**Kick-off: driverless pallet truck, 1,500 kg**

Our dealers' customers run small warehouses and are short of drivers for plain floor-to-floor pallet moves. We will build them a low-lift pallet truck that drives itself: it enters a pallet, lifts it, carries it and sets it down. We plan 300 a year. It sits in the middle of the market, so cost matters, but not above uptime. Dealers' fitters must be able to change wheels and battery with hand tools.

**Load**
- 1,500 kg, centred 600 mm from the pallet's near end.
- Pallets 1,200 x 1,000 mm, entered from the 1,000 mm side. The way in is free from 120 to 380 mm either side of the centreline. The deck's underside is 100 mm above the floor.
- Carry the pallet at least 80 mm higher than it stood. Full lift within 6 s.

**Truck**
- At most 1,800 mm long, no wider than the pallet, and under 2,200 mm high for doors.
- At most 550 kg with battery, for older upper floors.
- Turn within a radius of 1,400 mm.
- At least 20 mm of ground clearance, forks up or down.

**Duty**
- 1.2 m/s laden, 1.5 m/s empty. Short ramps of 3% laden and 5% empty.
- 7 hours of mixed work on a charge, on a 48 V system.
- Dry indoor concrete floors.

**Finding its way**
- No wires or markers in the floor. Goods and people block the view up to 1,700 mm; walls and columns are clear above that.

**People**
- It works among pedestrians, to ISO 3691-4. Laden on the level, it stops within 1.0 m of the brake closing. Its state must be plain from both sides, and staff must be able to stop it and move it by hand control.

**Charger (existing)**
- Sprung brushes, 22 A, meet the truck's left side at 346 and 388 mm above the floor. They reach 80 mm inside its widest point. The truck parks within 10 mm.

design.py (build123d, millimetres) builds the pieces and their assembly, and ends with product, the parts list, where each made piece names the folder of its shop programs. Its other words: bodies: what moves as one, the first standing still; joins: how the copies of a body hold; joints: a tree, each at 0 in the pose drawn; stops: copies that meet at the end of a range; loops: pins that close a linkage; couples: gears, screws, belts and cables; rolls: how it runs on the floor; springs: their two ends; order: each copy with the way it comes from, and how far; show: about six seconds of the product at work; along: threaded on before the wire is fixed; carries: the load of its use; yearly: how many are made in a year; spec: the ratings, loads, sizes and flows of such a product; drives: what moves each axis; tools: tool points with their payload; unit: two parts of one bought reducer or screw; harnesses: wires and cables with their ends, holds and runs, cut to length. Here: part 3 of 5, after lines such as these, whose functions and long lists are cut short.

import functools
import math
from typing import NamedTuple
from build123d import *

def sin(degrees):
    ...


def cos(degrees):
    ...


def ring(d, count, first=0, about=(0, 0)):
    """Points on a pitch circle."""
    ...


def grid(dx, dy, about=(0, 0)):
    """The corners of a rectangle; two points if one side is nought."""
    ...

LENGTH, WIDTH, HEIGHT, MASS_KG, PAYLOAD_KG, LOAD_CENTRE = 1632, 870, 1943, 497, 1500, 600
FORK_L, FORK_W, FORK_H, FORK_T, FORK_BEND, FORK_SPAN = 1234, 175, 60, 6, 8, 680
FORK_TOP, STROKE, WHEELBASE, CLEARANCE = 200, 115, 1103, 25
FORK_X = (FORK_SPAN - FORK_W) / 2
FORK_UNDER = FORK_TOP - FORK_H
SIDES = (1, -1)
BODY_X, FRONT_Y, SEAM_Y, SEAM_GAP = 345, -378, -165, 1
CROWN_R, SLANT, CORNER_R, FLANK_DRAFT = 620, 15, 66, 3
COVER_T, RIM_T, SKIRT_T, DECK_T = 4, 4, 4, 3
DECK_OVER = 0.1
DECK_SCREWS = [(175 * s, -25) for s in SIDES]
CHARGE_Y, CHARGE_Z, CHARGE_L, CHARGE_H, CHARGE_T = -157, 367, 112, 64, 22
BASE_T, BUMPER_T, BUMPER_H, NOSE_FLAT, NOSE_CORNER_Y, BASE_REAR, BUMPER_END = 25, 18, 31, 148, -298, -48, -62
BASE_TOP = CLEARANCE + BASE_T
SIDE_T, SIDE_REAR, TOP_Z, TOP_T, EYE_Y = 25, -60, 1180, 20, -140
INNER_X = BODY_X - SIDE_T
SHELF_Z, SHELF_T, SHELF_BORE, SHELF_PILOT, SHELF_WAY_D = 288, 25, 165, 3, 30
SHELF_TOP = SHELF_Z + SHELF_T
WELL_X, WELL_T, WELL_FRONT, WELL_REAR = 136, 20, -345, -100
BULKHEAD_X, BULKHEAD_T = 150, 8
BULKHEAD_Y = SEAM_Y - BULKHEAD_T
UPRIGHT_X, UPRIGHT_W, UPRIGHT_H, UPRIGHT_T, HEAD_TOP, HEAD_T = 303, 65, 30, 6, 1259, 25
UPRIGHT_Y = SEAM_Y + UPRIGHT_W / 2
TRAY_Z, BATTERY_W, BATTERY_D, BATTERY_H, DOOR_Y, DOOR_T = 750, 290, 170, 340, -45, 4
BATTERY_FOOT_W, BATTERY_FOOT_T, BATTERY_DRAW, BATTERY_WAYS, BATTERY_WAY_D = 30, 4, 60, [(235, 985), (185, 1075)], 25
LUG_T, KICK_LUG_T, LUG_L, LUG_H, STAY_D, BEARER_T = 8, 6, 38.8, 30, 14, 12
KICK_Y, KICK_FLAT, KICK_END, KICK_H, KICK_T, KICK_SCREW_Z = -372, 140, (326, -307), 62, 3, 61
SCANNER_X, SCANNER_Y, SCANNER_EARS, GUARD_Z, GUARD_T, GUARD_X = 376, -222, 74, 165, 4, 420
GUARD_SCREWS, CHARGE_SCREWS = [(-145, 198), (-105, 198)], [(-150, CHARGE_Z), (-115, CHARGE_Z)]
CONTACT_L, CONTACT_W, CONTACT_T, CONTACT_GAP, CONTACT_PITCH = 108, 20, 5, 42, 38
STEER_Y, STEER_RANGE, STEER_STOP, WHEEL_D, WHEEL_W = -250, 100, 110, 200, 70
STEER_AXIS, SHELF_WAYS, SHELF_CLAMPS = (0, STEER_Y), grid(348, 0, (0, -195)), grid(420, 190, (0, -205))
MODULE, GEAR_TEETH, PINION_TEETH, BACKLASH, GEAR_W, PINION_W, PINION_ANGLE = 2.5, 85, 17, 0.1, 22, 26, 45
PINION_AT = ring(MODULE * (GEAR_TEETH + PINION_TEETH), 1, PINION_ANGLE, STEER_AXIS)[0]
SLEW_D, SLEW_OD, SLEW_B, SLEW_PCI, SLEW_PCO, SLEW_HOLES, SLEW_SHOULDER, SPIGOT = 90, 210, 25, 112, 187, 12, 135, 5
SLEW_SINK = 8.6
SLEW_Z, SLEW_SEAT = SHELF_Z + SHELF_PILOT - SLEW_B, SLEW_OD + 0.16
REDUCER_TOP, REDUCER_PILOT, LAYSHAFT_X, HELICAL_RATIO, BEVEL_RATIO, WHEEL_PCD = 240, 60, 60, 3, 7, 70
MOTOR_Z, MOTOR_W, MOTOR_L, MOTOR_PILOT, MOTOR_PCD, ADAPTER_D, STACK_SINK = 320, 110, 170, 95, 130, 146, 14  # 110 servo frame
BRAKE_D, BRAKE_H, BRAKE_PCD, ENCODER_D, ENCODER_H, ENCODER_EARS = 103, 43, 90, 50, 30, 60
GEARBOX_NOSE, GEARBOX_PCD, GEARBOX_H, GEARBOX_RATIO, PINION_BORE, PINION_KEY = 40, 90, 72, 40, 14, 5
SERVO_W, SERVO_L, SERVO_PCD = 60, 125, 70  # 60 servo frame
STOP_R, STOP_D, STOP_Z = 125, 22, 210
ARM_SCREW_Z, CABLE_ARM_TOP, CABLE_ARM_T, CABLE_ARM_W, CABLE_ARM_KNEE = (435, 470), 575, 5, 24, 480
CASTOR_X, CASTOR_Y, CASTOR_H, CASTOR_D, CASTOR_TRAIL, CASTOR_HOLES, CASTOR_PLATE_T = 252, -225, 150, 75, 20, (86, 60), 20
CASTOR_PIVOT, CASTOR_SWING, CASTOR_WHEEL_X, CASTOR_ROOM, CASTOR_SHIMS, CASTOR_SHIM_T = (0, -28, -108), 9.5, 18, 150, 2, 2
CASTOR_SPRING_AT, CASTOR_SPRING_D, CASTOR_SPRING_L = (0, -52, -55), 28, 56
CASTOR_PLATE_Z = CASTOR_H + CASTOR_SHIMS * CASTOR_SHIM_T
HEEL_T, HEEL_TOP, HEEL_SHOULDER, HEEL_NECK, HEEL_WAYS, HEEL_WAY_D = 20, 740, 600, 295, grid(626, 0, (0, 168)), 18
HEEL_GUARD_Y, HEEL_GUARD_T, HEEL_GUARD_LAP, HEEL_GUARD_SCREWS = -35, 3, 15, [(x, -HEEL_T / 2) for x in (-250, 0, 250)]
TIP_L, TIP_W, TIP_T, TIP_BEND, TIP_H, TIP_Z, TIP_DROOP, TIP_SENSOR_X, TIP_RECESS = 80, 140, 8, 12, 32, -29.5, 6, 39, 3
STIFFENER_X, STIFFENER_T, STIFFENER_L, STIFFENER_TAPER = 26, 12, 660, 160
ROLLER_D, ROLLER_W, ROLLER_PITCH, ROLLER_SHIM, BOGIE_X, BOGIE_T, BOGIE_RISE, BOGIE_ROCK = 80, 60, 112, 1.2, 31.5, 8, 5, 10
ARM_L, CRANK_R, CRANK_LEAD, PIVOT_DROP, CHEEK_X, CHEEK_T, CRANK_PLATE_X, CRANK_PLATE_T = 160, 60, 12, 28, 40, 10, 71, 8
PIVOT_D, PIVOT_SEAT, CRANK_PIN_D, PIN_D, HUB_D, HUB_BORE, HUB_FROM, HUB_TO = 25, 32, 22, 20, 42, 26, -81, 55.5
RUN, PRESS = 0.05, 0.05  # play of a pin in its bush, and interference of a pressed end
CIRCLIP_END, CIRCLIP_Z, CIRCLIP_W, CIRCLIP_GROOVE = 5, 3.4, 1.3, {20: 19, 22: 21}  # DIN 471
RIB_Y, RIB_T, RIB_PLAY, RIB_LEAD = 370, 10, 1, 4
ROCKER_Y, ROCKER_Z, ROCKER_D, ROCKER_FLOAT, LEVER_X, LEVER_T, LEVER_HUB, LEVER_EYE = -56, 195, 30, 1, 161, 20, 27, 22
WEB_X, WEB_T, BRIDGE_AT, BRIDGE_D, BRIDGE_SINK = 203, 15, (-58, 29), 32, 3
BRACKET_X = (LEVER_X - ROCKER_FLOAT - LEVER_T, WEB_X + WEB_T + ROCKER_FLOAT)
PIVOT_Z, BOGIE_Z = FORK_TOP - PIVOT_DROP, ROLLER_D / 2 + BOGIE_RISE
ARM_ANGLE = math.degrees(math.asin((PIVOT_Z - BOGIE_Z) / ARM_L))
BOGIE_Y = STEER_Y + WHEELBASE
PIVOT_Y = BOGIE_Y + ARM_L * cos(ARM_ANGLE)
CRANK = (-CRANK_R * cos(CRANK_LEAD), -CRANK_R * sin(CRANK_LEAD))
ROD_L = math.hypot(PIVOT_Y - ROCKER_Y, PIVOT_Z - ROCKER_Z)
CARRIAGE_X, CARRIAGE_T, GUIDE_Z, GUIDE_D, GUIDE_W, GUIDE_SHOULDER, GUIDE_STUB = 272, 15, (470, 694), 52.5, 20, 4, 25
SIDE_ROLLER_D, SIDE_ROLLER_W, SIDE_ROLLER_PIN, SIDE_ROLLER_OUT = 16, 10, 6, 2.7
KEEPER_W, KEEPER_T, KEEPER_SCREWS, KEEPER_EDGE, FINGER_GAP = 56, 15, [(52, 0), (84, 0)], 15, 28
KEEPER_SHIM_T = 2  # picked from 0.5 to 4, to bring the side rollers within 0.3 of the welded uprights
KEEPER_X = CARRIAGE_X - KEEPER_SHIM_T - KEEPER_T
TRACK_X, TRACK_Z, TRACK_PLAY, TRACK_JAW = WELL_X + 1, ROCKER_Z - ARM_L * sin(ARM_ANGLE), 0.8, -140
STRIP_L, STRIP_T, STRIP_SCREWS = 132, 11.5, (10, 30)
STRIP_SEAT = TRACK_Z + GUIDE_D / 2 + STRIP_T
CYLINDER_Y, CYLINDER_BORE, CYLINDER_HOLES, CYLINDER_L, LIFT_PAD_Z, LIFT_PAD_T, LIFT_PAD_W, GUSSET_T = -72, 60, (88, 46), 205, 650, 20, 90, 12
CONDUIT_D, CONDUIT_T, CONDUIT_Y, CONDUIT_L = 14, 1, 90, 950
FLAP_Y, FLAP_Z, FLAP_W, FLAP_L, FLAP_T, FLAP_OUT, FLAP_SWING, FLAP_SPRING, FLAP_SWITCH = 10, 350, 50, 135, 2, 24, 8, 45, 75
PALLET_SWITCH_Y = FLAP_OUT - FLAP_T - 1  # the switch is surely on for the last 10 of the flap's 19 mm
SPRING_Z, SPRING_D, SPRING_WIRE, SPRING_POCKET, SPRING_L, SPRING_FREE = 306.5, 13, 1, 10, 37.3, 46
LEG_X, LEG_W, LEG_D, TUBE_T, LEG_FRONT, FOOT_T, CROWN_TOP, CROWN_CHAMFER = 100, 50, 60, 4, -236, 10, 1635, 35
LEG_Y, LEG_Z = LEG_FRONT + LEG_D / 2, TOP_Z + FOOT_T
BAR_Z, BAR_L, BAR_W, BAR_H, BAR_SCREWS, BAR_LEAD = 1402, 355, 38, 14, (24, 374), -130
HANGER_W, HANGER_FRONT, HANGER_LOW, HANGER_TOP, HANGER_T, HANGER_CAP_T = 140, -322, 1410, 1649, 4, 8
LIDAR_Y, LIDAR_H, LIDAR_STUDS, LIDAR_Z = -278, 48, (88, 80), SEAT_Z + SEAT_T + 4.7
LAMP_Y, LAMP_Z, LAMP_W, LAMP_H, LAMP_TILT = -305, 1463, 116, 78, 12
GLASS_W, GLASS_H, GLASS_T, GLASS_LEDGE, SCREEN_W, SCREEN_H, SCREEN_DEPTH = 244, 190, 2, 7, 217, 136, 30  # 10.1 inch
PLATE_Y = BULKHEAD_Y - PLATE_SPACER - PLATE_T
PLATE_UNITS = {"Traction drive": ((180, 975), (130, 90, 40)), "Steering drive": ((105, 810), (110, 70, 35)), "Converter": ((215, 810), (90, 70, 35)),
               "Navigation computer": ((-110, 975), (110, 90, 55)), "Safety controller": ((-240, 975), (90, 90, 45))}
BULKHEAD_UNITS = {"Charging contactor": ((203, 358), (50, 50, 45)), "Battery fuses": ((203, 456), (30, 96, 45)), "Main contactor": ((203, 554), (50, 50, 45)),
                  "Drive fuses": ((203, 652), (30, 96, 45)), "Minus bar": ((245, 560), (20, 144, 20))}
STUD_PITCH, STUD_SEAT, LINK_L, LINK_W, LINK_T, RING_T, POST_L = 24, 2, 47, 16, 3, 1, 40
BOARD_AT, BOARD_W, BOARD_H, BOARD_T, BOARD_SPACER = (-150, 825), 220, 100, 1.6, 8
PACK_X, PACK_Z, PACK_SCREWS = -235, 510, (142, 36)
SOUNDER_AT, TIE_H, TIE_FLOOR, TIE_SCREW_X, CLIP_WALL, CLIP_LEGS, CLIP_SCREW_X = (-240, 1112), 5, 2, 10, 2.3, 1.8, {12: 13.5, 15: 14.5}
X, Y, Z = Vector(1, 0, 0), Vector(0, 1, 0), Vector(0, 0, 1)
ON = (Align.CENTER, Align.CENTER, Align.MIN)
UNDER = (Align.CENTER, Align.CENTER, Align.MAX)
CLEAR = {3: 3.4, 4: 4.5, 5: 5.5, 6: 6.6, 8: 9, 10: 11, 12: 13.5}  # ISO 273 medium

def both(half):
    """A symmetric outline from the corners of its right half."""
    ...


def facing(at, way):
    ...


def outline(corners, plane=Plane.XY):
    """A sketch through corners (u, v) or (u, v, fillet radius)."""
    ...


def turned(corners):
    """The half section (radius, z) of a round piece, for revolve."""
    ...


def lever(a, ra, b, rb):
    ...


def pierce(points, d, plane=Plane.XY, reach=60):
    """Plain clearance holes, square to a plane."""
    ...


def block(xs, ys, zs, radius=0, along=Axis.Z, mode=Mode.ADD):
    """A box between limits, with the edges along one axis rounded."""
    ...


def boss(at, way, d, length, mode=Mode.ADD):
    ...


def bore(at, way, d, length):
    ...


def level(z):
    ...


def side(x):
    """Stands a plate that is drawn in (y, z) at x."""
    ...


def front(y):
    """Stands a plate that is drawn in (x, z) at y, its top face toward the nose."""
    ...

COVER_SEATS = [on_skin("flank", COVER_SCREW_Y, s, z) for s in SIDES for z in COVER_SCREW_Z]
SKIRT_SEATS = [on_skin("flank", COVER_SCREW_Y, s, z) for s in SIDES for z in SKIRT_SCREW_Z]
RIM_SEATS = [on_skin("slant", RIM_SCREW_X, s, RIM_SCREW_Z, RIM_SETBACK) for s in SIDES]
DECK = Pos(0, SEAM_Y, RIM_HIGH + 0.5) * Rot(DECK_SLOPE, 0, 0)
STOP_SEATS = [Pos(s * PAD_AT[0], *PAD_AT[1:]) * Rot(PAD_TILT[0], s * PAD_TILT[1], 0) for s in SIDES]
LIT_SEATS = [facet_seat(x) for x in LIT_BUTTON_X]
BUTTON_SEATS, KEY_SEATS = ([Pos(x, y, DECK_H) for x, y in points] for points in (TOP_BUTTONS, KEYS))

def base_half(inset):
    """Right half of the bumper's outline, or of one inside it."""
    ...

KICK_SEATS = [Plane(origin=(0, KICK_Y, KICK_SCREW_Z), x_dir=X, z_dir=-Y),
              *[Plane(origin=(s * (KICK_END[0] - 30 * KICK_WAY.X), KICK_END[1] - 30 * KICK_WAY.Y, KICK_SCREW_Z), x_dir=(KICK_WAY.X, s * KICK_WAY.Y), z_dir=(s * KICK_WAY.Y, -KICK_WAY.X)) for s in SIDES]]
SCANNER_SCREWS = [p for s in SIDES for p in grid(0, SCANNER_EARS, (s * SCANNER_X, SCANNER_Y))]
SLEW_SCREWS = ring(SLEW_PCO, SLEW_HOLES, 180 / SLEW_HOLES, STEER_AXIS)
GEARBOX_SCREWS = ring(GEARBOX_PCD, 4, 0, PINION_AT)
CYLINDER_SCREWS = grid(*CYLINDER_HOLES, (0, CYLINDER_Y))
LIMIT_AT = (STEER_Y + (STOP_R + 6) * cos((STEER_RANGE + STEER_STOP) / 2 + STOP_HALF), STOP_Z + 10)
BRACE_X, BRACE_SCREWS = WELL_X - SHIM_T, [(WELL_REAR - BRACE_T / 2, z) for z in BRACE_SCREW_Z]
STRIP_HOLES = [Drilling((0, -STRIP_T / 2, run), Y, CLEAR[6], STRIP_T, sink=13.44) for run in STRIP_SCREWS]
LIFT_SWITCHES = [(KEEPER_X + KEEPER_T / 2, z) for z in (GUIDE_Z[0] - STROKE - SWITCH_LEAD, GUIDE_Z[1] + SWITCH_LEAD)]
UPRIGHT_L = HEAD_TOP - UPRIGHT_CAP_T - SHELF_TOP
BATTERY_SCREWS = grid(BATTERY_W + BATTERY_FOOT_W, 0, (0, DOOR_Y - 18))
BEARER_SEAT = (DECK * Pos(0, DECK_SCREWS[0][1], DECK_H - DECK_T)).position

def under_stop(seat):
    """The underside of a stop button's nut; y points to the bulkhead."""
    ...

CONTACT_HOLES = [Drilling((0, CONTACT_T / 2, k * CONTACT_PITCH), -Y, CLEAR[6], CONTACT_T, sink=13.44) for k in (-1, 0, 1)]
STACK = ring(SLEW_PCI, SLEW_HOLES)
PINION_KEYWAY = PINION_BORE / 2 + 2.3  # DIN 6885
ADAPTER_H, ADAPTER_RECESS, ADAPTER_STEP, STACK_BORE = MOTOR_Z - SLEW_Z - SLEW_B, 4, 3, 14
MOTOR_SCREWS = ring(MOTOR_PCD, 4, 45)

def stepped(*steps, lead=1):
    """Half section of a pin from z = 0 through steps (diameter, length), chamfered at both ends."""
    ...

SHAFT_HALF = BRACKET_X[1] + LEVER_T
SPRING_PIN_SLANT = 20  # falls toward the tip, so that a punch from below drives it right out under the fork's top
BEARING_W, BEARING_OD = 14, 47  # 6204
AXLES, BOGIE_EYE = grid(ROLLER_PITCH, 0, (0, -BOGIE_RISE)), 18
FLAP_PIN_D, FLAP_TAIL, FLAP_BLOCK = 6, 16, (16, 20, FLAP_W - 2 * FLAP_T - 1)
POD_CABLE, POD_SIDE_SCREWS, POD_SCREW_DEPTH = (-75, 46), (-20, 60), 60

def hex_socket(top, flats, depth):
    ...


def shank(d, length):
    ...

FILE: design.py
def set_screw(d, length):
    """ISO 4026."""
    with BuildPart() as screw:
        revolve(turned([*shank(d, length), (d / 2, 0), (0, 0)]), Axis.Z)
        hex_socket(0, d / 2, 0.39 * length)
    return screw.part


@functools.cache
def nut(d):
    """ISO 4032."""
    flats, high = {4: (7, 3.2), 5: (8, 4.7), 6: (10, 5.2)}[d]
    with BuildPart() as part:
        extrude(outline(ring(flats / cos(30), 6)), high)
        pierce([(0, 0)], d)
    return part.part


def sleeve(inner, outer, length):
    with BuildPart() as part:
        Cylinder(outer / 2, length, align=ON)
        if inner:
            Cylinder(inner / 2, length, align=ON, mode=Mode.SUBTRACT)
    return part.part


def standoff(d, flats, length, stud):
    with BuildPart() as part:
        extrude(outline(ring(flats / cos(30), 6)), length)
        boss((0, 0, 0), -Z, d, stud)
        bore((0, 0, length), -Z, d, 2 * d)
    return part.part


def make_levelling_stud():
    with BuildPart() as stud:
        Cylinder(2.5, 35, align=UNDER)
    return stud.part


def make_eye_bolt():
    """DIN 580 M12."""
    with BuildPart() as bolt:
        revolve(turned([*shank(12, 20.5), (6, 0), (15, 0), (15, 4), (10, 10), (0, 10)]), Axis.Z)
        with Locations(Plane.XZ), Locations((0, 27)):
            Torus(21, 6)
    return bolt.part


def circlip(d):
    """DIN 471, 1.2 thick."""
    lugs = (d / 2 + 3, 0)
    with BuildPart() as clip:
        with BuildSketch():
            Circle(d / 2 + 2.5)
            with Locations(lugs):
                RectangleRounded(6, 13, 2)
                Rectangle(12, 2, mode=Mode.SUBTRACT)
            Circle(CIRCLIP_GROOVE[d] / 2, mode=Mode.SUBTRACT)
        extrude(amount=1.2)
        pierce(grid(0, 7.5, lugs), 2)
    return clip.part


def spring_pin(d, length):
    """ISO 8752, as driven."""
    return sleeve(0.6 * d, d + 0.04, length)


def race(inner, outer, width, pitch, ball, outside):
    """Half section of a bearing's ring; its rolling elements are drawn as a ridge on the inner one."""
    p, mid, gap = pitch / 2 + 0.05 * outside, width / 2, 0.3 if outside else -0.3
    r = (outer if outside else inner) / 2
    lead = -0.6 if outside else 0.6
    return turned([(r + lead, 0), (p + gap, 0), (p + gap, mid - ball + gap), (p + ball, mid), (p + gap, mid + ball - gap), (p + gap, width), (r + lead, width), (r, width - 0.6), (r, 0.6)])


def bearing_ring(inner, outer, width, outside):
    with BuildPart() as part:
        revolve(race(inner, outer, width, (inner + outer) / 2, 3, outside), Axis.Z)
    return part.part


SIDE_ROLLER_AT = (-SIDE_ROLLER_W / 2, 0, SIDE_ROLLER_D / 2 - SIDE_ROLLER_OUT)


def make_guide_roller_race():
    """Inner ring of a combined mast bearing, with its stud and the pocket and pin of its side roller."""
    x, _, z = SIDE_ROLLER_AT
    room = SIDE_ROLLER_D / 2 + 1
    with BuildPart() as inner:
        add(bearing_ring(PIN_D, GUIDE_D, GUIDE_W, False))
        revolve(turned(stepped((30, GUIDE_W + GUIDE_SHOULDER), (GUIDE_STUB + PRESS, KEEPER_T))), Axis.Z)
        block((x - 0.1, 0.1 - x), (-room, room), (0, z + room), mode=Mode.SUBTRACT)
        boss((x - 1, 0, z), X, SIDE_ROLLER_PIN, SIDE_ROLLER_W + 2)
    return inner.part


def ball_bearing(outside):
    return sleeve(28.7, BEARING_OD, BEARING_W) if outside else sleeve(PIN_D, 28.6, BEARING_W)


def slew_ring(outside):
    with BuildPart() as part:
        revolve(race(SLEW_D, SLEW_OD, SLEW_B, 148, 7, outside), Axis.Z)
        holes = ring(SLEW_PCO, SLEW_HOLES, 180 / SLEW_HOLES) if outside else STACK
        pierce(holes, CLEAR[8])
        pierce(holes, STACK_BORE, reach=SLEW_SINK)
    return part.part


def make_load_roller():
    with BuildPart() as roller:
        Cylinder(ROLLER_D / 2, ROLLER_W)
        fillet(roller.edges().filter_by(GeomType.CIRCLE), 3)
        pierce([(0, 0)], BEARING_OD - 5)
        for s in SIDES:
            bore((0, 0, s * ROLLER_W / 2), Z * -s, BEARING_OD - 0.02, BEARING_W)
    return roller.part


# ---------------------------------------------------------------- bought: drive unit, about the steering axis at the floor

AXLE_Z = WHEEL_D / 2
WHEEL_SCREWS = ring(WHEEL_PCD, 5, 90)


def make_reducer_case():
    with BuildPart() as case:
        extrude(Pos(0, 0, 203) * lever((0, 0), 82, (LAYSHAFT_X, 0), 52), REDUCER_TOP - 207)
        chamfer(case.edges().group_by(Axis.Z)[0], 3)
        revolve(turned([(0, 210), (78, 210), (78, REDUCER_TOP), (REDUCER_PILOT / 2 - 0.02, REDUCER_TOP), (REDUCER_PILOT / 2 - 0.02, 261), (REDUCER_PILOT / 2 - 1, 262), (0, 262)]), Axis.Z)
        block((40, 92), (-42, 42), (AXLE_Z, 204), 12)
        boss((40, 0, AXLE_Z), X, 132, 52)
        block((-STOP_D / 2, STOP_D / 2), (75, STOP_R + 6), (STOP_Z, STOP_Z + 20))  # meets the steering stops and trips the limit switches
        for x, d in ((0, 34), (LAYSHAFT_X, 94)):  # helical stage
            bore((x, 0, 207), Z, d, 15)
        bore((0, 0, 221.8), Z, 35.1, 33.4)
        bore((0, 0, 255), Z, 30.1, 8)
        bore((LAYSHAFT_X, 0, 140), Z, 20.1, 70)
        bore((48, 0, AXLE_Z), X, 123, 34)  # bevel stage
        bore((40, 0, AXLE_Z), X, 40.1, 48)
        for x, y in STACK:
            bore((x, y, REDUCER_TOP), -Z, 8, 16.5)
    return case.part


def make_reducer_input():
    with BuildPart() as shaft:
        revolve(turned([(0, 207.2), (14.9, 207.2), (14.9, 222), (17.5, 222), (17.5, 255), (15, 255), (15, 270), (10, 270), (9.5, 269), (9.5, 240), (0, 240)]), Axis.Z)
        block((0, 12.3), (-3, 3), (243, 270), mode=Mode.SUBTRACT)
    return shaft.part


def make_reducer_layshaft():
    with BuildPart() as shaft:
        revolve(turned([(0, 142), (6, 142), (8.5, 160), (10, 163), (10, 207.2), (44.9, 207.2), (44.9, 221.8), (0, 221.8)]), Axis.Z)
    return shaft.part


def make_reducer_output():
    """Along z: wheel pilot, flange, journal and crown wheel."""
    with BuildPart() as shaft:
        revolve(turned([(0, 10), (21.5, 10), (22.48, 11), (22.48, 22), (46, 22), (46, 39.8), (20, 39.8), (20, 70), (42, 70), (42, 66.3), (59.5, 68.8), (59.5, 81.8), (20, 81.8), (20, 87), (0, 87)]), Axis.Z)
        for x, y in WHEEL_SCREWS:
            bore((x, y, 22), Z, 8, 17.8)
    return shaft.part


def make_wheel_centre():
    w = WHEEL_W / 2
    with BuildPart() as centre:
        revolve(turned([(22.5, 10), (64, 10, 6), (68, -w), (78, -w), (78, w), (66, w), (62, 22, 4), (22.5, 22)]), Axis.Z)
        pierce(WHEEL_SCREWS, CLEAR[8])
    return centre.part


def make_drive_tyre():
    w = WHEEL_W / 2
    with BuildPart() as tyre:
        revolve(turned([(78, -w), (WHEEL_D / 2, -w, 6), (WHEEL_D / 2, w, 6), (78, w)]), Axis.Z)
    return tyre.part


def servo_case(width, length, flange, pilot, pcd, screw, shaft):
    """Square flange, body with its corners turned off, and the bore of the stator."""
    w = width / 2
    with BuildPart() as case:
        Cylinder(w * 1.035, length, align=ON)
        block((-w, w), (-w, w), (0, length), mode=Mode.INTERSECT)
        block((-w, w), (-w, w), (0, flange), width / 12)
        revolve(turned([(0, 0), (pilot / 2 - 0.02, 0), (pilot / 2 - 0.02, -2.5), (pilot / 2 - 0.5, -3), (0, -3)]), Axis.Z)
        pierce(ring(pcd, 4, 45), CLEAR[screw], reach=flange)
        bore((0, 0, 20), Z, width * 0.55 + 1, length - 45)
        bore((0, 0, -3), Z, shaft + 0.1, length - 12)
    return case.part


def servo_rotor(width, length, shaft, out):
    with BuildPart() as rotor:
        revolve(turned([*shank(shaft - 0.02, out), (shaft / 2 - 0.01, 20.2), (width * 0.275, 20.2), (width * 0.275, length - 25.2), (shaft / 2, length - 25.2), (shaft / 2, length - 16), (0, length - 16)]), Axis.Z)
    return rotor.part


BRAKE_SCREWS = ring(BRAKE_PCD, 3, 30)


def make_traction_motor():
    with BuildPart() as motor:
        add(servo_case(MOTOR_W, MOTOR_L, 12, MOTOR_PILOT, MOTOR_PCD, 8, 19))
        block((-MOTOR_W / 2 - 26, -MOTOR_W / 2 + 3), (-22, 22), (MOTOR_L - 60, MOTOR_L - 15), 4)  # terminal box
        bore((0, 0, MOTOR_L), -Z, 14.2, 20)
        for x, y in BRAKE_SCREWS:
            bore((x, y, MOTOR_L), -Z, 5, 10)
        for z in ARM_SCREW_Z:
            bore((MOTOR_W / 2, 0, z - MOTOR_Z), -X, 5, 10)
    return motor.part


def make_traction_rotor():
    with BuildPart() as rotor:
        add(servo_rotor(MOTOR_W, MOTOR_L, 19, 78))
        block((0, 12), (-3, 3), (-76, -52))  # key
        boss((0, 0, MOTOR_L - 16), Z, 13.98, 16 + BRAKE_H + 20)
        block((0, 9), (-2.5, 2.5), (MOTOR_L + 2, MOTOR_L + 18))  # key of the brake
    return rotor.part


def make_brake():
    with BuildPart() as brake:
        revolve(turned([(40, 0), (BRAKE_D / 2, 0), (BRAKE_D / 2, BRAKE_H, 2), (14, BRAKE_H), (14, 8.4), (40, 8.4)]), Axis.Z)
        pierce(BRAKE_SCREWS, CLEAR[5])
        for x, y in grid(0, ENCODER_EARS):
            bore((x, y, BRAKE_H), -Z, 3, 8)
    return brake.part


def make_brake_disc():
    with BuildPart() as disc:
        revolve(turned([(7, 0.2), (38, 0.2), (38, 8.2), (13, 8.2), (13, 20), (7, 20)]), Axis.Z)
        block((0, 9.3), (-2.5, 2.5), (0, 20), mode=Mode.SUBTRACT)
    return disc.part


ENCODER_GRUB_Z, SUN_GRUB_Z = 11, 54


def make_encoder_disc():
    with BuildPart() as disc:
        revolve(turned([(7, 3.5), (15, 3.5), (15, 18.5), (7, 18.5)]), Axis.Z)
        bore((0, 0, ENCODER_GRUB_Z), -Y, 3, 15)
    return disc.part


def make_encoder():
    with BuildPart() as encoder:
        with BuildSketch():
            SlotCenterToCenter(ENCODER_EARS, 10, rotation=90)
        extrude(amount=2)
        Cylinder(ENCODER_D / 2, ENCODER_H, align=ON)
        bore((0, 0, 0), Z, 16, 22)
        bore((0, 0, 3), Z, 30.2, 16)
        bore((0, 0, ENCODER_GRUB_Z), -Y, 6, ENCODER_D / 2)
        pierce(grid(0, ENCODER_EARS), CLEAR[3])
    return encoder.part


def make_steering_gearbox():
    """From the shelf's top; its long nose carries the pinion's bearings."""
    with BuildPart() as case:
        block((-40, 40), (-40, 40), (0, 8), 8)
        block((-SERVO_W / 2, SERVO_W / 2), (-SERVO_W / 2, SERVO_W / 2), (GEARBOX_H - 14, GEARBOX_H), 7)
        revolve(turned([(10.05, -46), (GEARBOX_NOSE / 2 - 1, -46), (GEARBOX_NOSE / 2 - 0.02, -45), (GEARBOX_NOSE / 2 - 0.02, 0), (29, 0), (29, GEARBOX_H), (10.05, GEARBOX_H)]), Axis.Z)
        for z, d, length in ((-46, 20.1, 60), (10, 48, 26), (36, 26.1, 36), (48, 30, 24), (GEARBOX_H - 4, 50, 4)):
            bore((0, 0, z), Z, d, length)
        bore((0, 0, SUN_GRUB_Z), -Y, 7, 30)
        pierce(ring(GEARBOX_PCD, 4, 45), CLEAR[6], reach=8)
        for x, y in ring(SERVO_PCD, 4, 45):
            bore((x, y, GEARBOX_H), -Z, 4, 12)
    return case.part


PINION_Z = REDUCER_TOP + (GEAR_W - PINION_W) / 2


def make_steering_carrier():
    tip = PINION_Z - SHELF_TOP
    with BuildPart() as carrier:
        revolve(turned([*shank(PINION_BORE - 0.02, -tip - 0.5), (PINION_BORE / 2 - 0.01, tip + PINION_W), (10, tip + PINION_W), (10, 10.2), (23, 10.2), (23, 35.8), (6, 35.8), (6, 20), (0, 20)]), Axis.Z)
        block((0, PINION_KEYWAY - 0.3), (0.01 - PINION_KEY / 2, PINION_KEY / 2 - 0.01), (tip + 2, tip + PINION_W - 2))
        bore((0, 0, tip), Z, 5, 12)
    return carrier.part


def make_steering_sun():
    with BuildPart() as sun:
        revolve(turned([(0, 20.2), (5.8, 20.2), (5.8, 38), (13, 38), (13, 66), (7, 66), (7, 41), (0, 41)]), Axis.Z)
        bore((0, 0, SUN_GRUB_Z), -Y, 4, 13)
    return sun.part


def make_steering_motor():
    return servo_case(SERVO_W, SERVO_L, 8, 50, SERVO_PCD, 4, 14)


def make_steering_rotor():
    return servo_rotor(SERVO_W, SERVO_L, 14, 30)


def make_castor_top():
    with BuildPart() as top:
        block((-53, 53), (-40, 40), (-6, 0), 8)
        revolve(turned([(0, -6), (34, -6), (34, -16), (10, -16), (10, -24.1), (15, -24.1), (15, -28), (0, -28)]), Axis.Z)
        pierce(grid(*CASTOR_HOLES), CLEAR[8])
    return top.part


CASTOR_AXLE = (0, CASTOR_TRAIL, CASTOR_D / 2 - CASTOR_H)


def make_castor_fork():
    """Swivel head with the leg that backs the spring and carries the swing arm's pin."""
    (_, y, z), back = CASTOR_PIVOT, CASTOR_SPRING_AT[1]
    with BuildPart() as fork:
        revolve(turned([(10.05, -16.05), (34, -16.05), (34, -34), (0, -34), (0, -28.5), (15.5, -28.5), (15.5, -24), (10.05, -24)]), Axis.Z)
        extrude(outline([(y + 8, -22), (back - 8, -22, 8), (back - 8, z + 30, 6), (y - 10, z - 9, 8), (y + 8, z - 9, 8), (y + 8, z + 36), (back, z + 36), (back, -34), (y + 8, -34)], Plane.YZ), 14, both=True)
        block((-6.6, 6.6), (back - 8, 0), (z - 10, z + 14), mode=Mode.SUBTRACT)
        boss((-14, y, z), X, 10, 28)
    return fork.part


def make_castor_arm():
    """About its pin. Its tail stops it on the leg at rest, its finger at the end of the travel."""
    axle, seat = Vector(CASTOR_AXLE) - Vector(CASTOR_PIVOT), Vector(CASTOR_SPRING_AT) - Vector(CASTOR_PIVOT) + Y * CASTOR_SPRING_L
    finger = [(8 * cos(CASTOR_SWING) + z * sin(CASTOR_SWING), z * cos(CASTOR_SWING) - 8 * sin(CASTOR_SWING)) for z in (35, 11)]
    cap = CASTOR_WHEEL_X + 11.2
    with BuildPart() as arm:
        extrude(outline([(-22, 14), (-22, 0), (-6, -11, 8), (axle.Y + 12, axle.Z - 12, 10), (axle.Y + 12, axle.Z + 12, 10), (seat.Y + 6, 40), (seat.Y + 6, seat.Z), (seat.Y, seat.Z), (seat.Y, 33),
                         *finger, (-10, 10), (-14, 14)], Plane.YZ), 6.5, both=True)
        boss(seat, Y, CASTOR_SPRING_D, 6)
        boss(axle - X * cap, X, 15, 2 * cap)
        for s in SIDES:
            boss(axle + X * s * cap, X * s, 22, 2)
        pierce([(0, 0)], 10.1, Plane.YZ)
    return arm.part


def make_castor_wheel():
    with BuildPart() as wheel:
        revolve(turned([(7.55, -11), (CASTOR_D / 2, -11, 3), (CASTOR_D / 2, 11, 3), (7.55, 11)]), Axis.Z)
    return wheel.part


# ---------------------------------------------------------------- bought: hydraulics

def make_cylinder_barrel():
    with BuildPart() as barrel:
        block((-55, 55), (-38, 38), (0, 15), 8)
        Cylinder(CYLINDER_BORE / 2 + 5, CYLINDER_L, align=ON)
        boss((0, 0, CYLINDER_L - 30), Z, CYLINDER_BORE + 16, 30)  # gland with seal and wiper
        boss((0, 0, 42), -X, 22, 72)  # G1/4 elbow with hose-burst valve
        boss((-60, 0, 42), Z, 14, 18)
        bore((0, 0, 30), Z, CYLINDER_BORE, STROKE + 30)
        bore((0, 0, 30), Z, 40.1, CYLINDER_L)
        pierce(grid(*CYLINDER_HOLES), CLEAR[10], reach=15)
    return barrel.part


def make_cylinder_ram():
    top, piston = LIFT_PAD_Z - SHELF_TOP, CYLINDER_BORE / 2 - RUN
    with BuildPart() as ram:
        revolve(turned([(0, 30 + STROKE), (piston, 30 + STROKE), (piston, 60 + STROKE), (20, 60 + STROKE), (20, top - 1), (19, top), (6, top), (6, top - 26), (0, top - 26)]), Axis.Z)
    return ram.part


PACK_STUDS = [(15, 175, 50), (15, 175, 80)]


def make_power_pack():
    """About the back of its manifold: tank below, motor and start relay above, lowering valve in front."""
    with BuildPart() as pack:
        block((-80, 80), (-30, 30), (0, 8), 6)
        block((-60, 60), (-30, 30), (0, 124), 4, Axis.Y)
        add(Pos(0, 0, 66) * Rot(-90, 0, 0) * Solid.revolve(turned([(0, -180), (56, -180, 14), (56, 0), (54, 0), (54, 175, 8), (0, 175)]), 360, Axis.Z))
        boss((25, 0, 124), Z, 30, 22)
        boss((60, 0, 42), X, 18, 50)  # G1/4 elbow
        boss((100, 0, 42), -Z, 14, 16)
        for at in PACK_STUDS:
            boss(at, Y, 6, 10)
        pierce(grid(*PACK_SCREWS), CLEAR[8], reach=8)
    return pack.part


# ---------------------------------------------------------------- bought: electrics and sensors

def column(count, pitch=STUD_PITCH, x=0):
    return [(x, (k - (count - 1) / 2) * pitch) for k in range(count)]

UNITS = {**PLATE_UNITS, **BULKHEAD_UNITS}
STUDS = {"Charging contactor": column(2, 30), "Battery fuses": column(4), "Main contactor": column(2, 30), "Drive fuses": column(4), "Minus bar": column(6),
         "Traction drive": column(3, x=-52) + column(2, 30, 52)}


def cased_unit(name, fins=0):
    """A unit that stands on z = 0 with a screw ear above and below, its cooling fins or its terminal studs."""
    _, (w, h, depth) = UNITS[name]
    with BuildPart() as unit:
        block((-w / 2, w / 2), (-h / 2, h / 2), (0, depth), 3)
        block((-8, 8), (-h / 2 - 12, h / 2 + 12), (0, 3), 3)
        pierce(grid(0, h + 12), CLEAR[4])
        if fins:
            with Locations((0, 0, depth)), GridLocations((w - 10) / fins, 0, fins, 1):
                Box(5, h, 8, align=UNDER, mode=Mode.SUBTRACT)
        for x, y in STUDS.get(name, ()):
            boss((x, y, depth), Z, 13, STUD_SEAT)
            boss((x, y, depth + STUD_SEAT), Z, 6, 10)
    return unit.part


def make_battery():
    """With its two screws slack it draws back to the ends of the slots in its feet, still over the shelf, and is lifted off by the grips in its flanks."""
    w = BATTERY_W / 2
    with BuildPart() as battery:
        block((-w, w), (-BATTERY_D, 0), (0, BATTERY_H), 6)
        block((-w - BATTERY_FOOT_W, w + BATTERY_FOOT_W), (-BATTERY_DRAW - 36, 0), (0, BATTERY_FOOT_T), 6)
        with BuildSketch(), Locations(*[(x, y - DOOR_Y - BATTERY_DRAW / 2) for x, y in BATTERY_SCREWS]):
            SlotCenterToCenter(BATTERY_DRAW, CLEAR[8], rotation=90)
        extrude(amount=BATTERY_FOOT_T, mode=Mode.SUBTRACT)
        block((-55, 55), (-22, 0), (110, 140), 8, Axis.Y, Mode.SUBTRACT)  # low grip to draw it by
        for s in SIDES:
            block((s * (w - 22), s * w), (-BATTERY_D / 2 - 50, -BATTERY_D / 2 + 50), (250, 280), 8, Axis.X, Mode.SUBTRACT)
    return battery.part


def make_sounder():
    with BuildPart() as sounder:
        with BuildSketch():
            SlotCenterToCenter(62, 14)
        extrude(amount=3)
        revolve(turned([(0, 0), (24, 0), (24, 22), (21, 22), (6, 14), (0, 14)]), Axis.Z)
        pierce(grid(62, 0), CLEAR[4])
    return sounder.part


def barrel_sensor(d, length):
    """A threaded sensor; its face is at z = 0, its lead at z = length."""
    with BuildPart() as sensor:
        revolve(turned([(0, 0), (d / 2 - 1, 0), (d / 2, 1), (d / 2, length - 6), (3, length - 4), (3, length), (0, length)]), Axis.Z)
    return sensor.part


def lock_nut(d, flats, high=4):
    with BuildPart() as part:
        extrude(outline(ring(flats / cos(30), 6)), high)
        pierce([(0, 0)], d)
    return part.part


def make_scanner():
    with BuildPart() as scanner:
        block((-54, 33), (-31, 31), (0, 52), 8)
        block((-12, 12), (-SCANNER_EARS / 2 - 6, SCANNER_EARS / 2 + 6), (0, 4), 4)
        revolve(turned([(0, 52), (30, 52), (30, 57, 2), (21, 59), (28, 100), (28, 108, 3), (0, 108)]), Axis.Z)
        pierce(grid(0, SCANNER_EARS), CLEAR[5], reach=4)
    return scanner.part


def make_bumper():
    """Safety edge with two ribs, round the base plate."""
    def band(outer, inner, z, end=BUMPER_END):
        line = lambda inset: both([*base_half(inset), (WIDTH / 2 - inset, end)][::-1])
        return outline(line(outer) + line(inner)[::-1], Plane.XY.offset(z))

    with BuildPart() as bumper:
        extrude(band(3, BUMPER_T, 0), BUMPER_H)
        for z in (3, 18):
            extrude(band(0, 4, z), 10)
    return bumper.part


def make_lidar():
    with BuildPart() as lidar:
        block((-39, 39), (-50, 50), (0, LIDAR_H), 8)
        chamfer(lidar.edges().group_by(Axis.Z)[-1], 3)
        block((-50, 50), (-50, 50), (0, 20), 6)
        for x, y in grid(*LIDAR_STUDS):
            bore((x, y, 0), Z, 5, 12)
    return lidar.part


def make_lidar_window():
    with BuildPart() as window:
        revolve(turned([(0, 0), (31, 0), (31, 58, 4), (0, 58)]), Axis.Z)
    return window.part


def make_bar_base():
    with BuildPart() as base:
        block((-BAR_W / 2 - 2, BAR_W / 2 + 2), (-BAR_SCREWS[1] / 2 - 8, BAR_SCREWS[1] / 2 + 8), (0, 4), 3)
        pierce(grid(*BAR_SCREWS), CLEAR[4])
    return base.part


def make_bar_lens():
    with BuildPart() as lens:
        extrude(outline(both([(BAR_L / 2, 0), (BAR_L / 2 - 12, BAR_H, 14)]), Plane.YZ), BAR_W / 2, both=True)
        fillet([e for e in lens.edges() if abs(e.center().X) > BAR_W / 2 - 0.1 and e.center().Z > 0.1], 6)
    return lens.part


LAMP_FACE = Pos(0, -36, LAMP_Z - HANGER_LOW - HANGER_T) * Rot(90 + LAMP_TILT, 0, 0)


def make_spot_lamp():
    with BuildPart() as lamp:
        for z, shrink in ((0, 0), (-22, 0), (-55, 22)):
            with BuildSketch(Plane(LAMP_FACE).offset(z)):
                SlotOverall(LAMP_W - shrink, LAMP_H - shrink)
        loft(ruled=True)
        with BuildSketch(Plane(LAMP_FACE).offset(-30)), Locations(*[(s * x, 0) for s in SIDES for x in (15, 24, 33, 42)]):  # cooling ribs
            Rectangle(5, LAMP_H)
        extrude(amount=-30, mode=Mode.SUBTRACT)
        boss((0, 0, 0), Z, 22, 30)
        bore((0, 0, 0), Z, 8, 16)
    return lamp.part


def make_lamp_lens():
    with BuildPart() as lens:
        with BuildSketch():
            SlotOverall(LAMP_W - 8, LAMP_H - 8)
        extrude(amount=2)
        dome = Solid.revolve(turned([(0, 2), (24, 2), (16, 9, 18), (0, 9)]), 360, Axis.Z)
        add([Pos(*p) * dome for p in grid(52, 0)])
    return lens.part


def make_screen():
    with BuildPart() as screen:
        block((-GLASS_W / 2, GLASS_W / 2), (-GLASS_H / 2, GLASS_H / 2), (-GLASS_T, 0), 12)
        block((8 - GLASS_W / 2, GLASS_W / 2 - 8), (12 - GLASS_H / 2, GLASS_H / 2 - 12), (-SCREEN_DEPTH, -GLASS_T), 8)
        block((POD_CABLE[0] - 20, POD_CABLE[0] + 20), (-20, 5), (-SCREEN_DEPTH - 26, -SCREEN_DEPTH), 3)  # socket
        with Locations((0, -4)):
            Box(SCREEN_W + 2.4, SCREEN_H + 2.4, 1, align=UNDER, mode=Mode.SUBTRACT)
    return screen.part


def make_screen_panel():
    with BuildPart() as panel:
        Box(SCREEN_W, SCREEN_H, 1, align=UNDER)
    return panel.part


def panel_body(collar, high, deep):
    """A 22 mm control: its collar on z = 0, threaded barrel and contacts below."""
    with BuildPart() as body:
        revolve(turned([(0, -deep), (10, -deep), (10, -14), (11, -13), (11, 0), (collar / 2, 0), (collar / 2, high / 2), (collar / 2 - high / 2, high), (0, high)]), Axis.Z)
    return body.part


def make_stop_head():
    with BuildPart() as head:
        revolve(turned([(0, 0), (11, 0), (11, 6), (20, 6, 1.5), (20, 20, 7), (0, 20)]), Axis.Z)
    return head.part


def make_key_switch():
    with BuildPart() as switch:
        add(panel_body(29, 12, 34))
        extrude(outline(both([(4, 12), (4, 18), (11, 22, 3), (11, 40, 8)]), Plane.XZ), 1.2, both=True)
        pierce([(0, 33)], 5, Plane.XZ)
    return switch.part


def make_aerial():
    with BuildPart() as aerial:
        revolve(turned([(0, -12), (6, -12), (6, 0), (12, 0), (12, 8), (7, 14), (5, 85, 4), (0, 85)]), Axis.Z)
    return aerial.part


def grommet(hole, panel):
    r, lip = hole / 2, 2
    with BuildPart() as part:
        revolve(turned([(r - lip, lip, 1.5), (r + lip, lip, 1.5), (r + lip, 0), (r, 0), (r, -panel), (r + lip / 2, -panel), (r, -panel - lip), (r - lip, -panel - lip, 1)]), Axis.Z)
    return part.part


def make_conduit_bush():
    r = CONDUIT_D / 2 - CONDUIT_T + 0.1
    with BuildPart() as bush:
        revolve(turned([(r - 0.6, -8), (r, -8), (r, 0), (r + 0.8, 0), (r + 0.8, 1.5), (r - 0.6, 1.5, 1)]), Axis.Z)
    return bush.part


def make_tie_mount():
    with BuildPart() as mount:
        block((-7, TIE_SCREW_X + 5), (-5, 5), (0, TIE_FLOOR), 2)
        block((-5, 5), (-4, 4), (0, TIE_H))
        block((-2.6, 2.6), (-4, 4), (TIE_FLOOR, 3.6), mode=Mode.SUBTRACT)
        pierce([(TIE_SCREW_X, 0)], CLEAR[4])
    return mount.part


def p_clip(d):
    """DIN 3016, drawn closed; the bundle runs along x."""
    middle, screw = d / 2 + CLIP_WALL, CLIP_SCREW_X[d]
    with BuildPart() as clip:
        boss((-7, 0, middle), X, 2 * middle, 14)
        block((-6, 6), (-2, screw + 6), (0, CLIP_LEGS), 2)
        bore((-7, 0, middle), X, d, 14)
        pierce([(0, screw)], CLEAR[5])
    return clip.part


# ---------------------------------------------------------------- places

HOME, FLIP = Location(), Rot(180, 0, 0)


def pair(x, thickness, at=HOME):
    """A place on the left (+x) and its twin on the right."""
    return [side(x) * at, side(-x - thickness) * at]


def outward(x, at=HOME):
    return [side(x) * at, side(-x) * at * FLIP]


def inward(x, at=HOME):
    return [side(x) * at * FLIP, side(-x) * at]


def spread(frames, points, z=0, turn=HOME):
    return [frame * Pos(x, y, z) * turn for x, y in points for frame in (frames if isinstance(frames, list) else [frames])]


def moved(frames, by):
    return [(frame.location if isinstance(frame, Plane) else frame) * by for frame in frames]


STEER = Pos(*STEER_AXIS)
AXLE = STEER * level(AXLE_Z) * side(0)
GEARBOX = Pos(*PINION_AT, SHELF_TOP) * Rot(0, 0, PINION_ANGLE)
MESH = Rot(0, 0, 180 + (PINION_ANGLE * GEAR_TEETH + 180) / PINION_TEETH)
BRAKE = STEER * level(MOTOR_Z + MOTOR_L)
STOP_ANGLE = STEER_STOP + math.degrees(math.asin(STOP_D / STOP_R))
UPRIGHTS = [Pos(s * UPRIGHT_X, UPRIGHT_Y, SHELF_TOP) * Rot(0, 0, 90 * s) for s in SIDES]
CASTORS = [Pos(s * CASTOR_X, CASTOR_Y, CASTOR_H) for s in SIDES]
CASTOR_PLATES, CASTOR_SPRINGS = moved(CASTORS, level(CASTOR_PLATE_Z - CASTOR_H)), moved(CASTORS, facing(CASTOR_SPRING_AT, Y))
FORKS = [Pos(s * FORK_X, 0, FORK_TOP) for s in SIDES]
CONDUITS = [facing((s * (FORK_SPAN / 2 - FORK_T - CONDUIT_D / 2), CONDUIT_Y, FORK_UNDER + CONDUIT_D / 2), Y) for s in SIDES]
TIPS = moved(FORKS, Pos(0, FORK_L, TIP_Z))
TIP_SENSORS = [tip * facing((s * TIP_SENSOR_X, -TIP_RECESS, 0), -Y) for s in SIDES for tip in TIPS]
ARM, ROCKER, BOGIE = Pos(PIVOT_Y, PIVOT_Z) * Rot(0, 0, ARM_ANGLE), Pos(ROCKER_Y, ROCKER_Z) * Rot(0, 0, ARM_ANGLE), Pos(BOGIE_Y, BOGIE_Z)
KNEE, ANKLE, ELBOW, TRACK = ARM * Pos(*CRANK), ARM * Pos(-ARM_L, 0), ROCKER * Pos(*CRANK), ROCKER * Pos(-ARM_L, 0)
PIVOT = Pos(PIVOT_Y, PIVOT_Z) * Rot(0, 0, -SPRING_PIN_SLANT)
ROD = Pos(ELBOW.position) * Rot(0, 0, math.degrees(math.asin((PIVOT_Z - ROCKER_Z) / ROD_L)))
ROLLERS = [BOGIE * Pos(*p) for p in AXLES]
ROLLER_BEARINGS = [place for at in ROLLERS for place in outward(FORK_X + ROLLER_W / 2 - BEARING_W, at) + inward(FORK_X - ROLLER_W / 2 + BEARING_W, at)]
KEEPERS = [place for z in GUIDE_Z for place in inward(KEEPER_X + KEEPER_T, Pos(UPRIGHT_Y, z))]
GUIDE_ROLLERS = moved(KEEPERS, level(-GUIDE_SHOULDER - GUIDE_W))
CRANK_PINS, KNEE_PINS, TRACK_ROLLERS = inward(WEB_X + WEB_T + CIRCLIP_END, ELBOW), inward(FORK_X - CHEEK_X + CIRCLIP_END, KNEE), outward(TRACK_X, TRACK)
BOGIE_PLATES = pair(FORK_X - BOGIE_X - BOGIE_T, BOGIE_T, BOGIE) + pair(FORK_X + BOGIE_X, BOGIE_T, BOGIE)
STRIPS = [front(WELL_REAR) * Pos(s * (WELL_X + WELL_T / 2), STRIP_SEAT - STRIP_T / 2) for s in SIDES]
CYLINDER = Pos(0, CYLINDER_Y, SHELF_TOP)
FLAP = Pos(0, FLAP_Y, FLAP_Z) * Rot(FLAP_SWING, 0, 0)
SWITCH_L, PHOTO_L, LIMIT_IN, LIFT_SWITCH_IN = 50, 45, 10, 3
LIMIT_SWITCHES, LIFT_SENSORS, PALLET_SWITCH = outward(WELL_X - LIMIT_IN, Pos(*LIMIT_AT)), spread(front(SEAM_Y + LIFT_SWITCH_IN), LIFT_SWITCHES), front(PALLET_SWITCH_Y) * Pos(0, FLAP_Z - FLAP_SWITCH)
CHARGER = Plane(origin=(BODY_X + CHARGE_T / 2, CHARGE_Y, CHARGE_Z), x_dir=Z, z_dir=Y).location
CONTACTS = [CHARGER * Pos(s * CONTACT_GAP / 2, (CHARGE_T + CONTACT_T) / 2) for s in SIDES]
CONTACT_STUDS = moved(CONTACTS, facing(CONTACT_HOLES[0].at, Y))
LEGS = [Pos(s * LEG_X, LEG_Y, LEG_Z) * Rot(0, 0, 90 - 90 * s) for s in SIDES]
BARS = moved(LEGS, level(BAR_Z - LEG_Z) * side(LEG_W / 2))
LAMP = Pos(0, LAMP_Y, HANGER_LOW + HANGER_T)
LIDAR = Pos(0, LIDAR_Y, LIDAR_Z)
PLATE, BULKHEAD, DOOR = front(PLATE_Y), front(BULKHEAD_Y), front(DOOR_Y + DOOR_T)
BOARD = PLATE * Pos(*BOARD_AT, BOARD_SPACER)
PACK = BULKHEAD * Pos(PACK_X, PACK_Z)
UNIT = {name: frame * Pos(*at) for frame, units in ((PLATE, PLATE_UNITS), (BULKHEAD, BULKHEAD_UNITS)) for name, (at, _) in units.items()}
TERMINALS = {name: spread(UNIT[name], studs, UNITS[name][1][2] + STUD_SEAT) for name, studs in STUDS.items()}
TERMINALS["Power pack"] = [PACK * facing(at, Y) for at in PACK_STUDS]
TERMINALS["Contact post"] = moved(CONTACT_STUDS, level(-CONTACT_T - POST_L) * FLIP)
LINKS = [TERMINALS[name][-1] for name in list(BULKHEAD_UNITS)[:3]]
LINKED = LINKS + [TERMINALS[name][0] for name in list(BULKHEAD_UNITS)[1:4]]
STOPS, LIT_BUTTONS, BUTTONS, KEY_SWITCHES = ([DECK * seat * level(DECK_OVER) for seat in seats] for seats in (STOP_SEATS, LIT_SEATS, BUTTON_SEATS, KEY_SEATS))


AT = {
    "Base plate": [level(CLEARANCE)],
    "Side plate": pair(INNER_X, SIDE_T),
    "Well plate": pair(WELL_X, WELL_T),
    "Track strip": STRIPS,
    "Strip screw": [strip * facing(h.at, -h.along) for h in STRIP_HOLES for strip in STRIPS],
    "Well brace": [front(WELL_REAR)],
    "Brace shim": [place for p in BRACE_SCREWS for place in outward(BRACE_X, Pos(*p))],
    "Brace screw": [place for p in BRACE_SCREWS for place in outward(WELL_X + WELL_T, Pos(*p))],
    "Castor plate": [CASTOR_PLATES[0], CASTOR_PLATES[1] * level(CASTOR_PLATE_T) * Rot(0, 180, 0)],
    "Drive shelf": [level(SHELF_Z)],
    "Shelf grommet": spread(level(SHELF_TOP), SHELF_WAYS),
    "Steering stop": [STEER * Rot(0, 0, s * STOP_ANGLE) * Pos(0, STOP_R, STOP_Z) for s in SIDES],
    "Power bulkhead": [front(SEAM_Y)],
    "Bulkhead grommet": spread(BULKHEAD, BATTERY_WAYS),
    "Pump bulkhead": [front(SEAM_Y)],
    "Upright": UPRIGHTS,
    "Upright cap": moved(UPRIGHTS, level(UPRIGHT_L)),
    "Battery shelf": [level(TRAY_Z)],
    "Top plate": [level(TOP_Z - TOP_T)],
    "Cross head": [front(SEAM_Y + UPRIGHT_W + HEAD_T)],
    "Cover lug": moved(COVER_SEATS + SKIRT_SEATS, level(-COVER_T - LUG_T)),
    "Kick lug": moved(KICK_SEATS, level(-KICK_T - KICK_LUG_T)),
    "Rim stay": [Plane(origin=seat.origin - seat.z_dir * RIM_T, x_dir=-seat.z_dir * cos(SLANT) - Y, z_dir=-seat.z_dir).location for seat in RIM_SEATS],
    "Deck bearer": pair(DECK_SCREWS[0][0] - BEARER_T / 2, BEARER_T, Pos(BEARER_SEAT.Y, BEARER_SEAT.Z)),
    "Stop bracket": [under_stop(seat).location for seat in STOP_SEATS],
    "Left shield": [level(BASE_TOP)],
    "Right shield": [level(BASE_TOP)],
    "Eye bolt": [Pos(s * (INNER_X + SIDE_T / 2), EYE_Y, TOP_Z) * Rot(0, 0, 90) for s in SIDES],
    "Kick strip": [HOME],
    "Kick screw": moved(KICK_SEATS, HOME),
    "Left guard": [Pos(BODY_X, 0)],
    "Right guard": [Pos(-BODY_X, 0)],
    "Guard screw": [place for p in GUARD_SCREWS for place in outward(BODY_X + GUARD_T, Pos(*p))],
    "Scanner": [Pos(s * SCANNER_X, SCANNER_Y, BASE_TOP) * Rot(0, 0, 90 - 90 * s) for s in SIDES],
    "Scanner screw": spread(level(BASE_TOP), SCANNER_SCREWS, 4),
    "Bumper": [level(CLEARANCE)],
    "Slewing outer ring": [STEER * level(SLEW_Z)],
    "Slewing inner ring": [STEER * level(SLEW_Z)],
    "Slewing screw": spread(level(SLEW_Z), SLEW_SCREWS, SLEW_SINK, FLIP),
    "Ring gear": [STEER * level(REDUCER_TOP)],
    "Motor adapter": [STEER * level(SLEW_Z + SLEW_B)],
    "Stack screw": spread(STEER, STACK, MOTOR_Z - STACK_SINK),
    "Reducer case": [STEER],
    "Reducer input": [STEER],
    "Reducer layshaft": [STEER * Pos(LAYSHAFT_X, 0)],
    "Reducer output": [AXLE],
    "Wheel centre": [AXLE],
    "Drive tyre": [AXLE],
    "Wheel screw": spread(AXLE, WHEEL_SCREWS, 10, FLIP),
    "Traction motor": [STEER * level(MOTOR_Z)],
    "Traction rotor": [STEER * level(MOTOR_Z)],
    "Motor screw": spread(STEER, MOTOR_SCREWS, MOTOR_Z + 12),
    "Brake": [BRAKE],
    "Brake disc": [BRAKE],
    "Brake screw": spread(BRAKE, BRAKE_SCREWS, BRAKE_H),
    "Encoder": [BRAKE * level(BRAKE_H)],
    "Encoder disc": [BRAKE * level(BRAKE_H)],
    "Encoder set screw": [BRAKE * facing((0, -14.99, BRAKE_H + ENCODER_GRUB_Z), -Y)],
    "Encoder screw": spread(BRAKE, grid(0, ENCODER_EARS), BRAKE_H + 2),
    "Cable arm": [STEER],
    "Cable arm screw": spread(STEER * side(MOTOR_W / 2 + CABLE_ARM_T), [(0, z) for z in ARM_SCREW_Z]),
    "Steering gearbox": [GEARBOX],
    "Steering carrier": [GEARBOX * MESH],
    "Steering sun": [GEARBOX],
    "Sun set screw": [GEARBOX * facing((0, -12.99, SUN_GRUB_Z), -Y)],
    "Pinion": [GEARBOX * MESH * level(PINION_Z - SHELF_TOP)],
    "Pinion washer": [GEARBOX * level(PINION_Z - SHELF_TOP) * FLIP],
    "Pinion screw": [GEARBOX * level(PINION_Z - SHELF_TOP - 2) * FLIP],
    "Gearbox screw": spread(level(SHELF_TOP), GEARBOX_SCREWS, 8),
    "Steering motor": [GEARBOX * level(GEARBOX_H)],
    "Steering rotor": [GEARBOX * level(GEARBOX_H)],
    "Steering motor screw": spread(GEARBOX, ring(SERVO_PCD, 4, 45), GEARBOX_H + 8),
    "Limit switch": LIMIT_SWITCHES + LIFT_SENSORS,
    "Pallet switch": [PALLET_SWITCH],
    "Switch nut": moved(LIMIT_SWITCHES, level(WELL_T + LIMIT_IN)) + moved(LIFT_SENSORS, level(BULKHEAD_T + LIFT_SWITCH_IN)) + [PALLET_SWITCH * level(PALLET_SWITCH_Y + HEEL_T), PALLET_SWITCH * level(PALLET_SWITCH_Y - 4)] + moved(LIMIT_SWITCHES, level(LIMIT_IN - 4)),
    "Castor top": CASTORS,
    "Castor fork": CASTORS,
    "Castor arm": moved(CASTORS, Pos(*CASTOR_PIVOT)),
    "Castor spring": CASTOR_SPRINGS,
    "Castor wheel": [castor * Pos(*CASTOR_AXLE) * side(s * CASTOR_WHEEL_X) for s in SIDES for castor in CASTORS],
    "Castor shim": [castor * level(k * CASTOR_SHIM_T) for k in range(CASTOR_SHIMS) for castor in CASTORS],
    "Castor screw": spread(CASTORS, grid(*CASTOR_HOLES), -6, FLIP),
    "Heel wall": [front(0)],
    "Heel grommet": spread(front(-HEEL_T), HEEL_WAYS),
    "Heel guard": [HOME],
    "Heel guard screw": spread(level(HEEL_TOP + HEEL_GUARD_T), HEEL_GUARD_SCREWS),
    "Fork": FORKS,
    "Fork stiffener": pair(FORK_X - STIFFENER_X - STIFFENER_T, STIFFENER_T) + pair(FORK_X + STIFFENER_X, STIFFENER_T),
    "Rod guide": [fork * Pos(0, RIB_Y) * Rot(0, 0, 90 - 90 * s) * front(RIB_T / 2) for fork, s in zip(FORKS, SIDES)],
    "Conduit": CONDUITS,
    "Conduit bush": moved(CONDUITS, FLIP) + moved(CONDUITS, level(CONDUIT_L)),
    "Carriage cheek": pair(CARRIAGE_X, CARRIAGE_T),
    "Lift pad": [Pos(0, CYLINDER_Y, LIFT_PAD_Z)],
    "Gusset": pair(LIFT_PAD_W / 2 - GUSSET_T - 8, GUSSET_T, Pos(-HEEL_T, LIFT_PAD_Z + LIFT_PAD_T)),
    "Rocker bracket": [place for x in BRACKET_X for place in pair(x, LEVER_T, Pos(ROCKER_Y, ROCKER_Z))],
    "Flap block": [side(0) * Pos(FLAP_BLOCK[0] / 2, FLAP_Z)],
    "Pallet flap": [FLAP],
    "Flap pin": [side(-FLAP_W / 2) * Pos(FLAP_Y, FLAP_Z)],
    "Flap spring": [facing((0, -SPRING_POCKET, SPRING_Z), Y)],
    "Spring screw": [FLAP * facing((0, FLAP_OUT - FLAP_Y, -FLAP_SPRING), Y)],
    "Spring nut": [FLAP * facing((0, FLAP_OUT - FLAP_Y - FLAP_T, -FLAP_SPRING), -Y)],
    "Fork tip": TIPS,
    "Tip sensor": TIP_SENSORS,
    "Tip sensor nut": moved(TIP_SENSORS, level(TIP_T - TIP_RECESS)),
    "Guide roller": GUIDE_ROLLERS,
    "Guide roller race": GUIDE_ROLLERS,
    "Side roller": moved(GUIDE_ROLLERS, facing(SIDE_ROLLER_AT, X)),
    "Stud keeper": KEEPERS,
    "Keeper shim": moved(KEEPERS, level(-KEEPER_SHIM_T)),
    "Keeper screw": spread(KEEPERS, KEEPER_SCREWS, KEEPER_T),
    "Cylinder barrel": [CYLINDER],
    "Cylinder ram": [CYLINDER],
    "Cylinder screw": spread(level(SHELF_TOP), CYLINDER_SCREWS, 15),
    "Ram screw": [Pos(0, CYLINDER_Y, LIFT_PAD_Z + LIFT_PAD_T)],
    "Power pack": [PACK],
    "Pack screw": spread(PACK, grid(*PACK_SCREWS), 8),
    "Rocker bush": inward(BRACKET_X[0] + LEVER_T, ROCKER) + outward(BRACKET_X[1], ROCKER),
    "Rocker shaft": [side(-SHAFT_HALF) * ROCKER],
    "Rocker lever": pair(LEVER_X, LEVER_T, ROCKER),
    "Rocker web": pair(WEB_X, WEB_T, ROCKER),
    "Rocker bridge": outward(LEVER_X + BRIDGE_SINK, ROCKER * Pos(*BRIDGE_AT)),
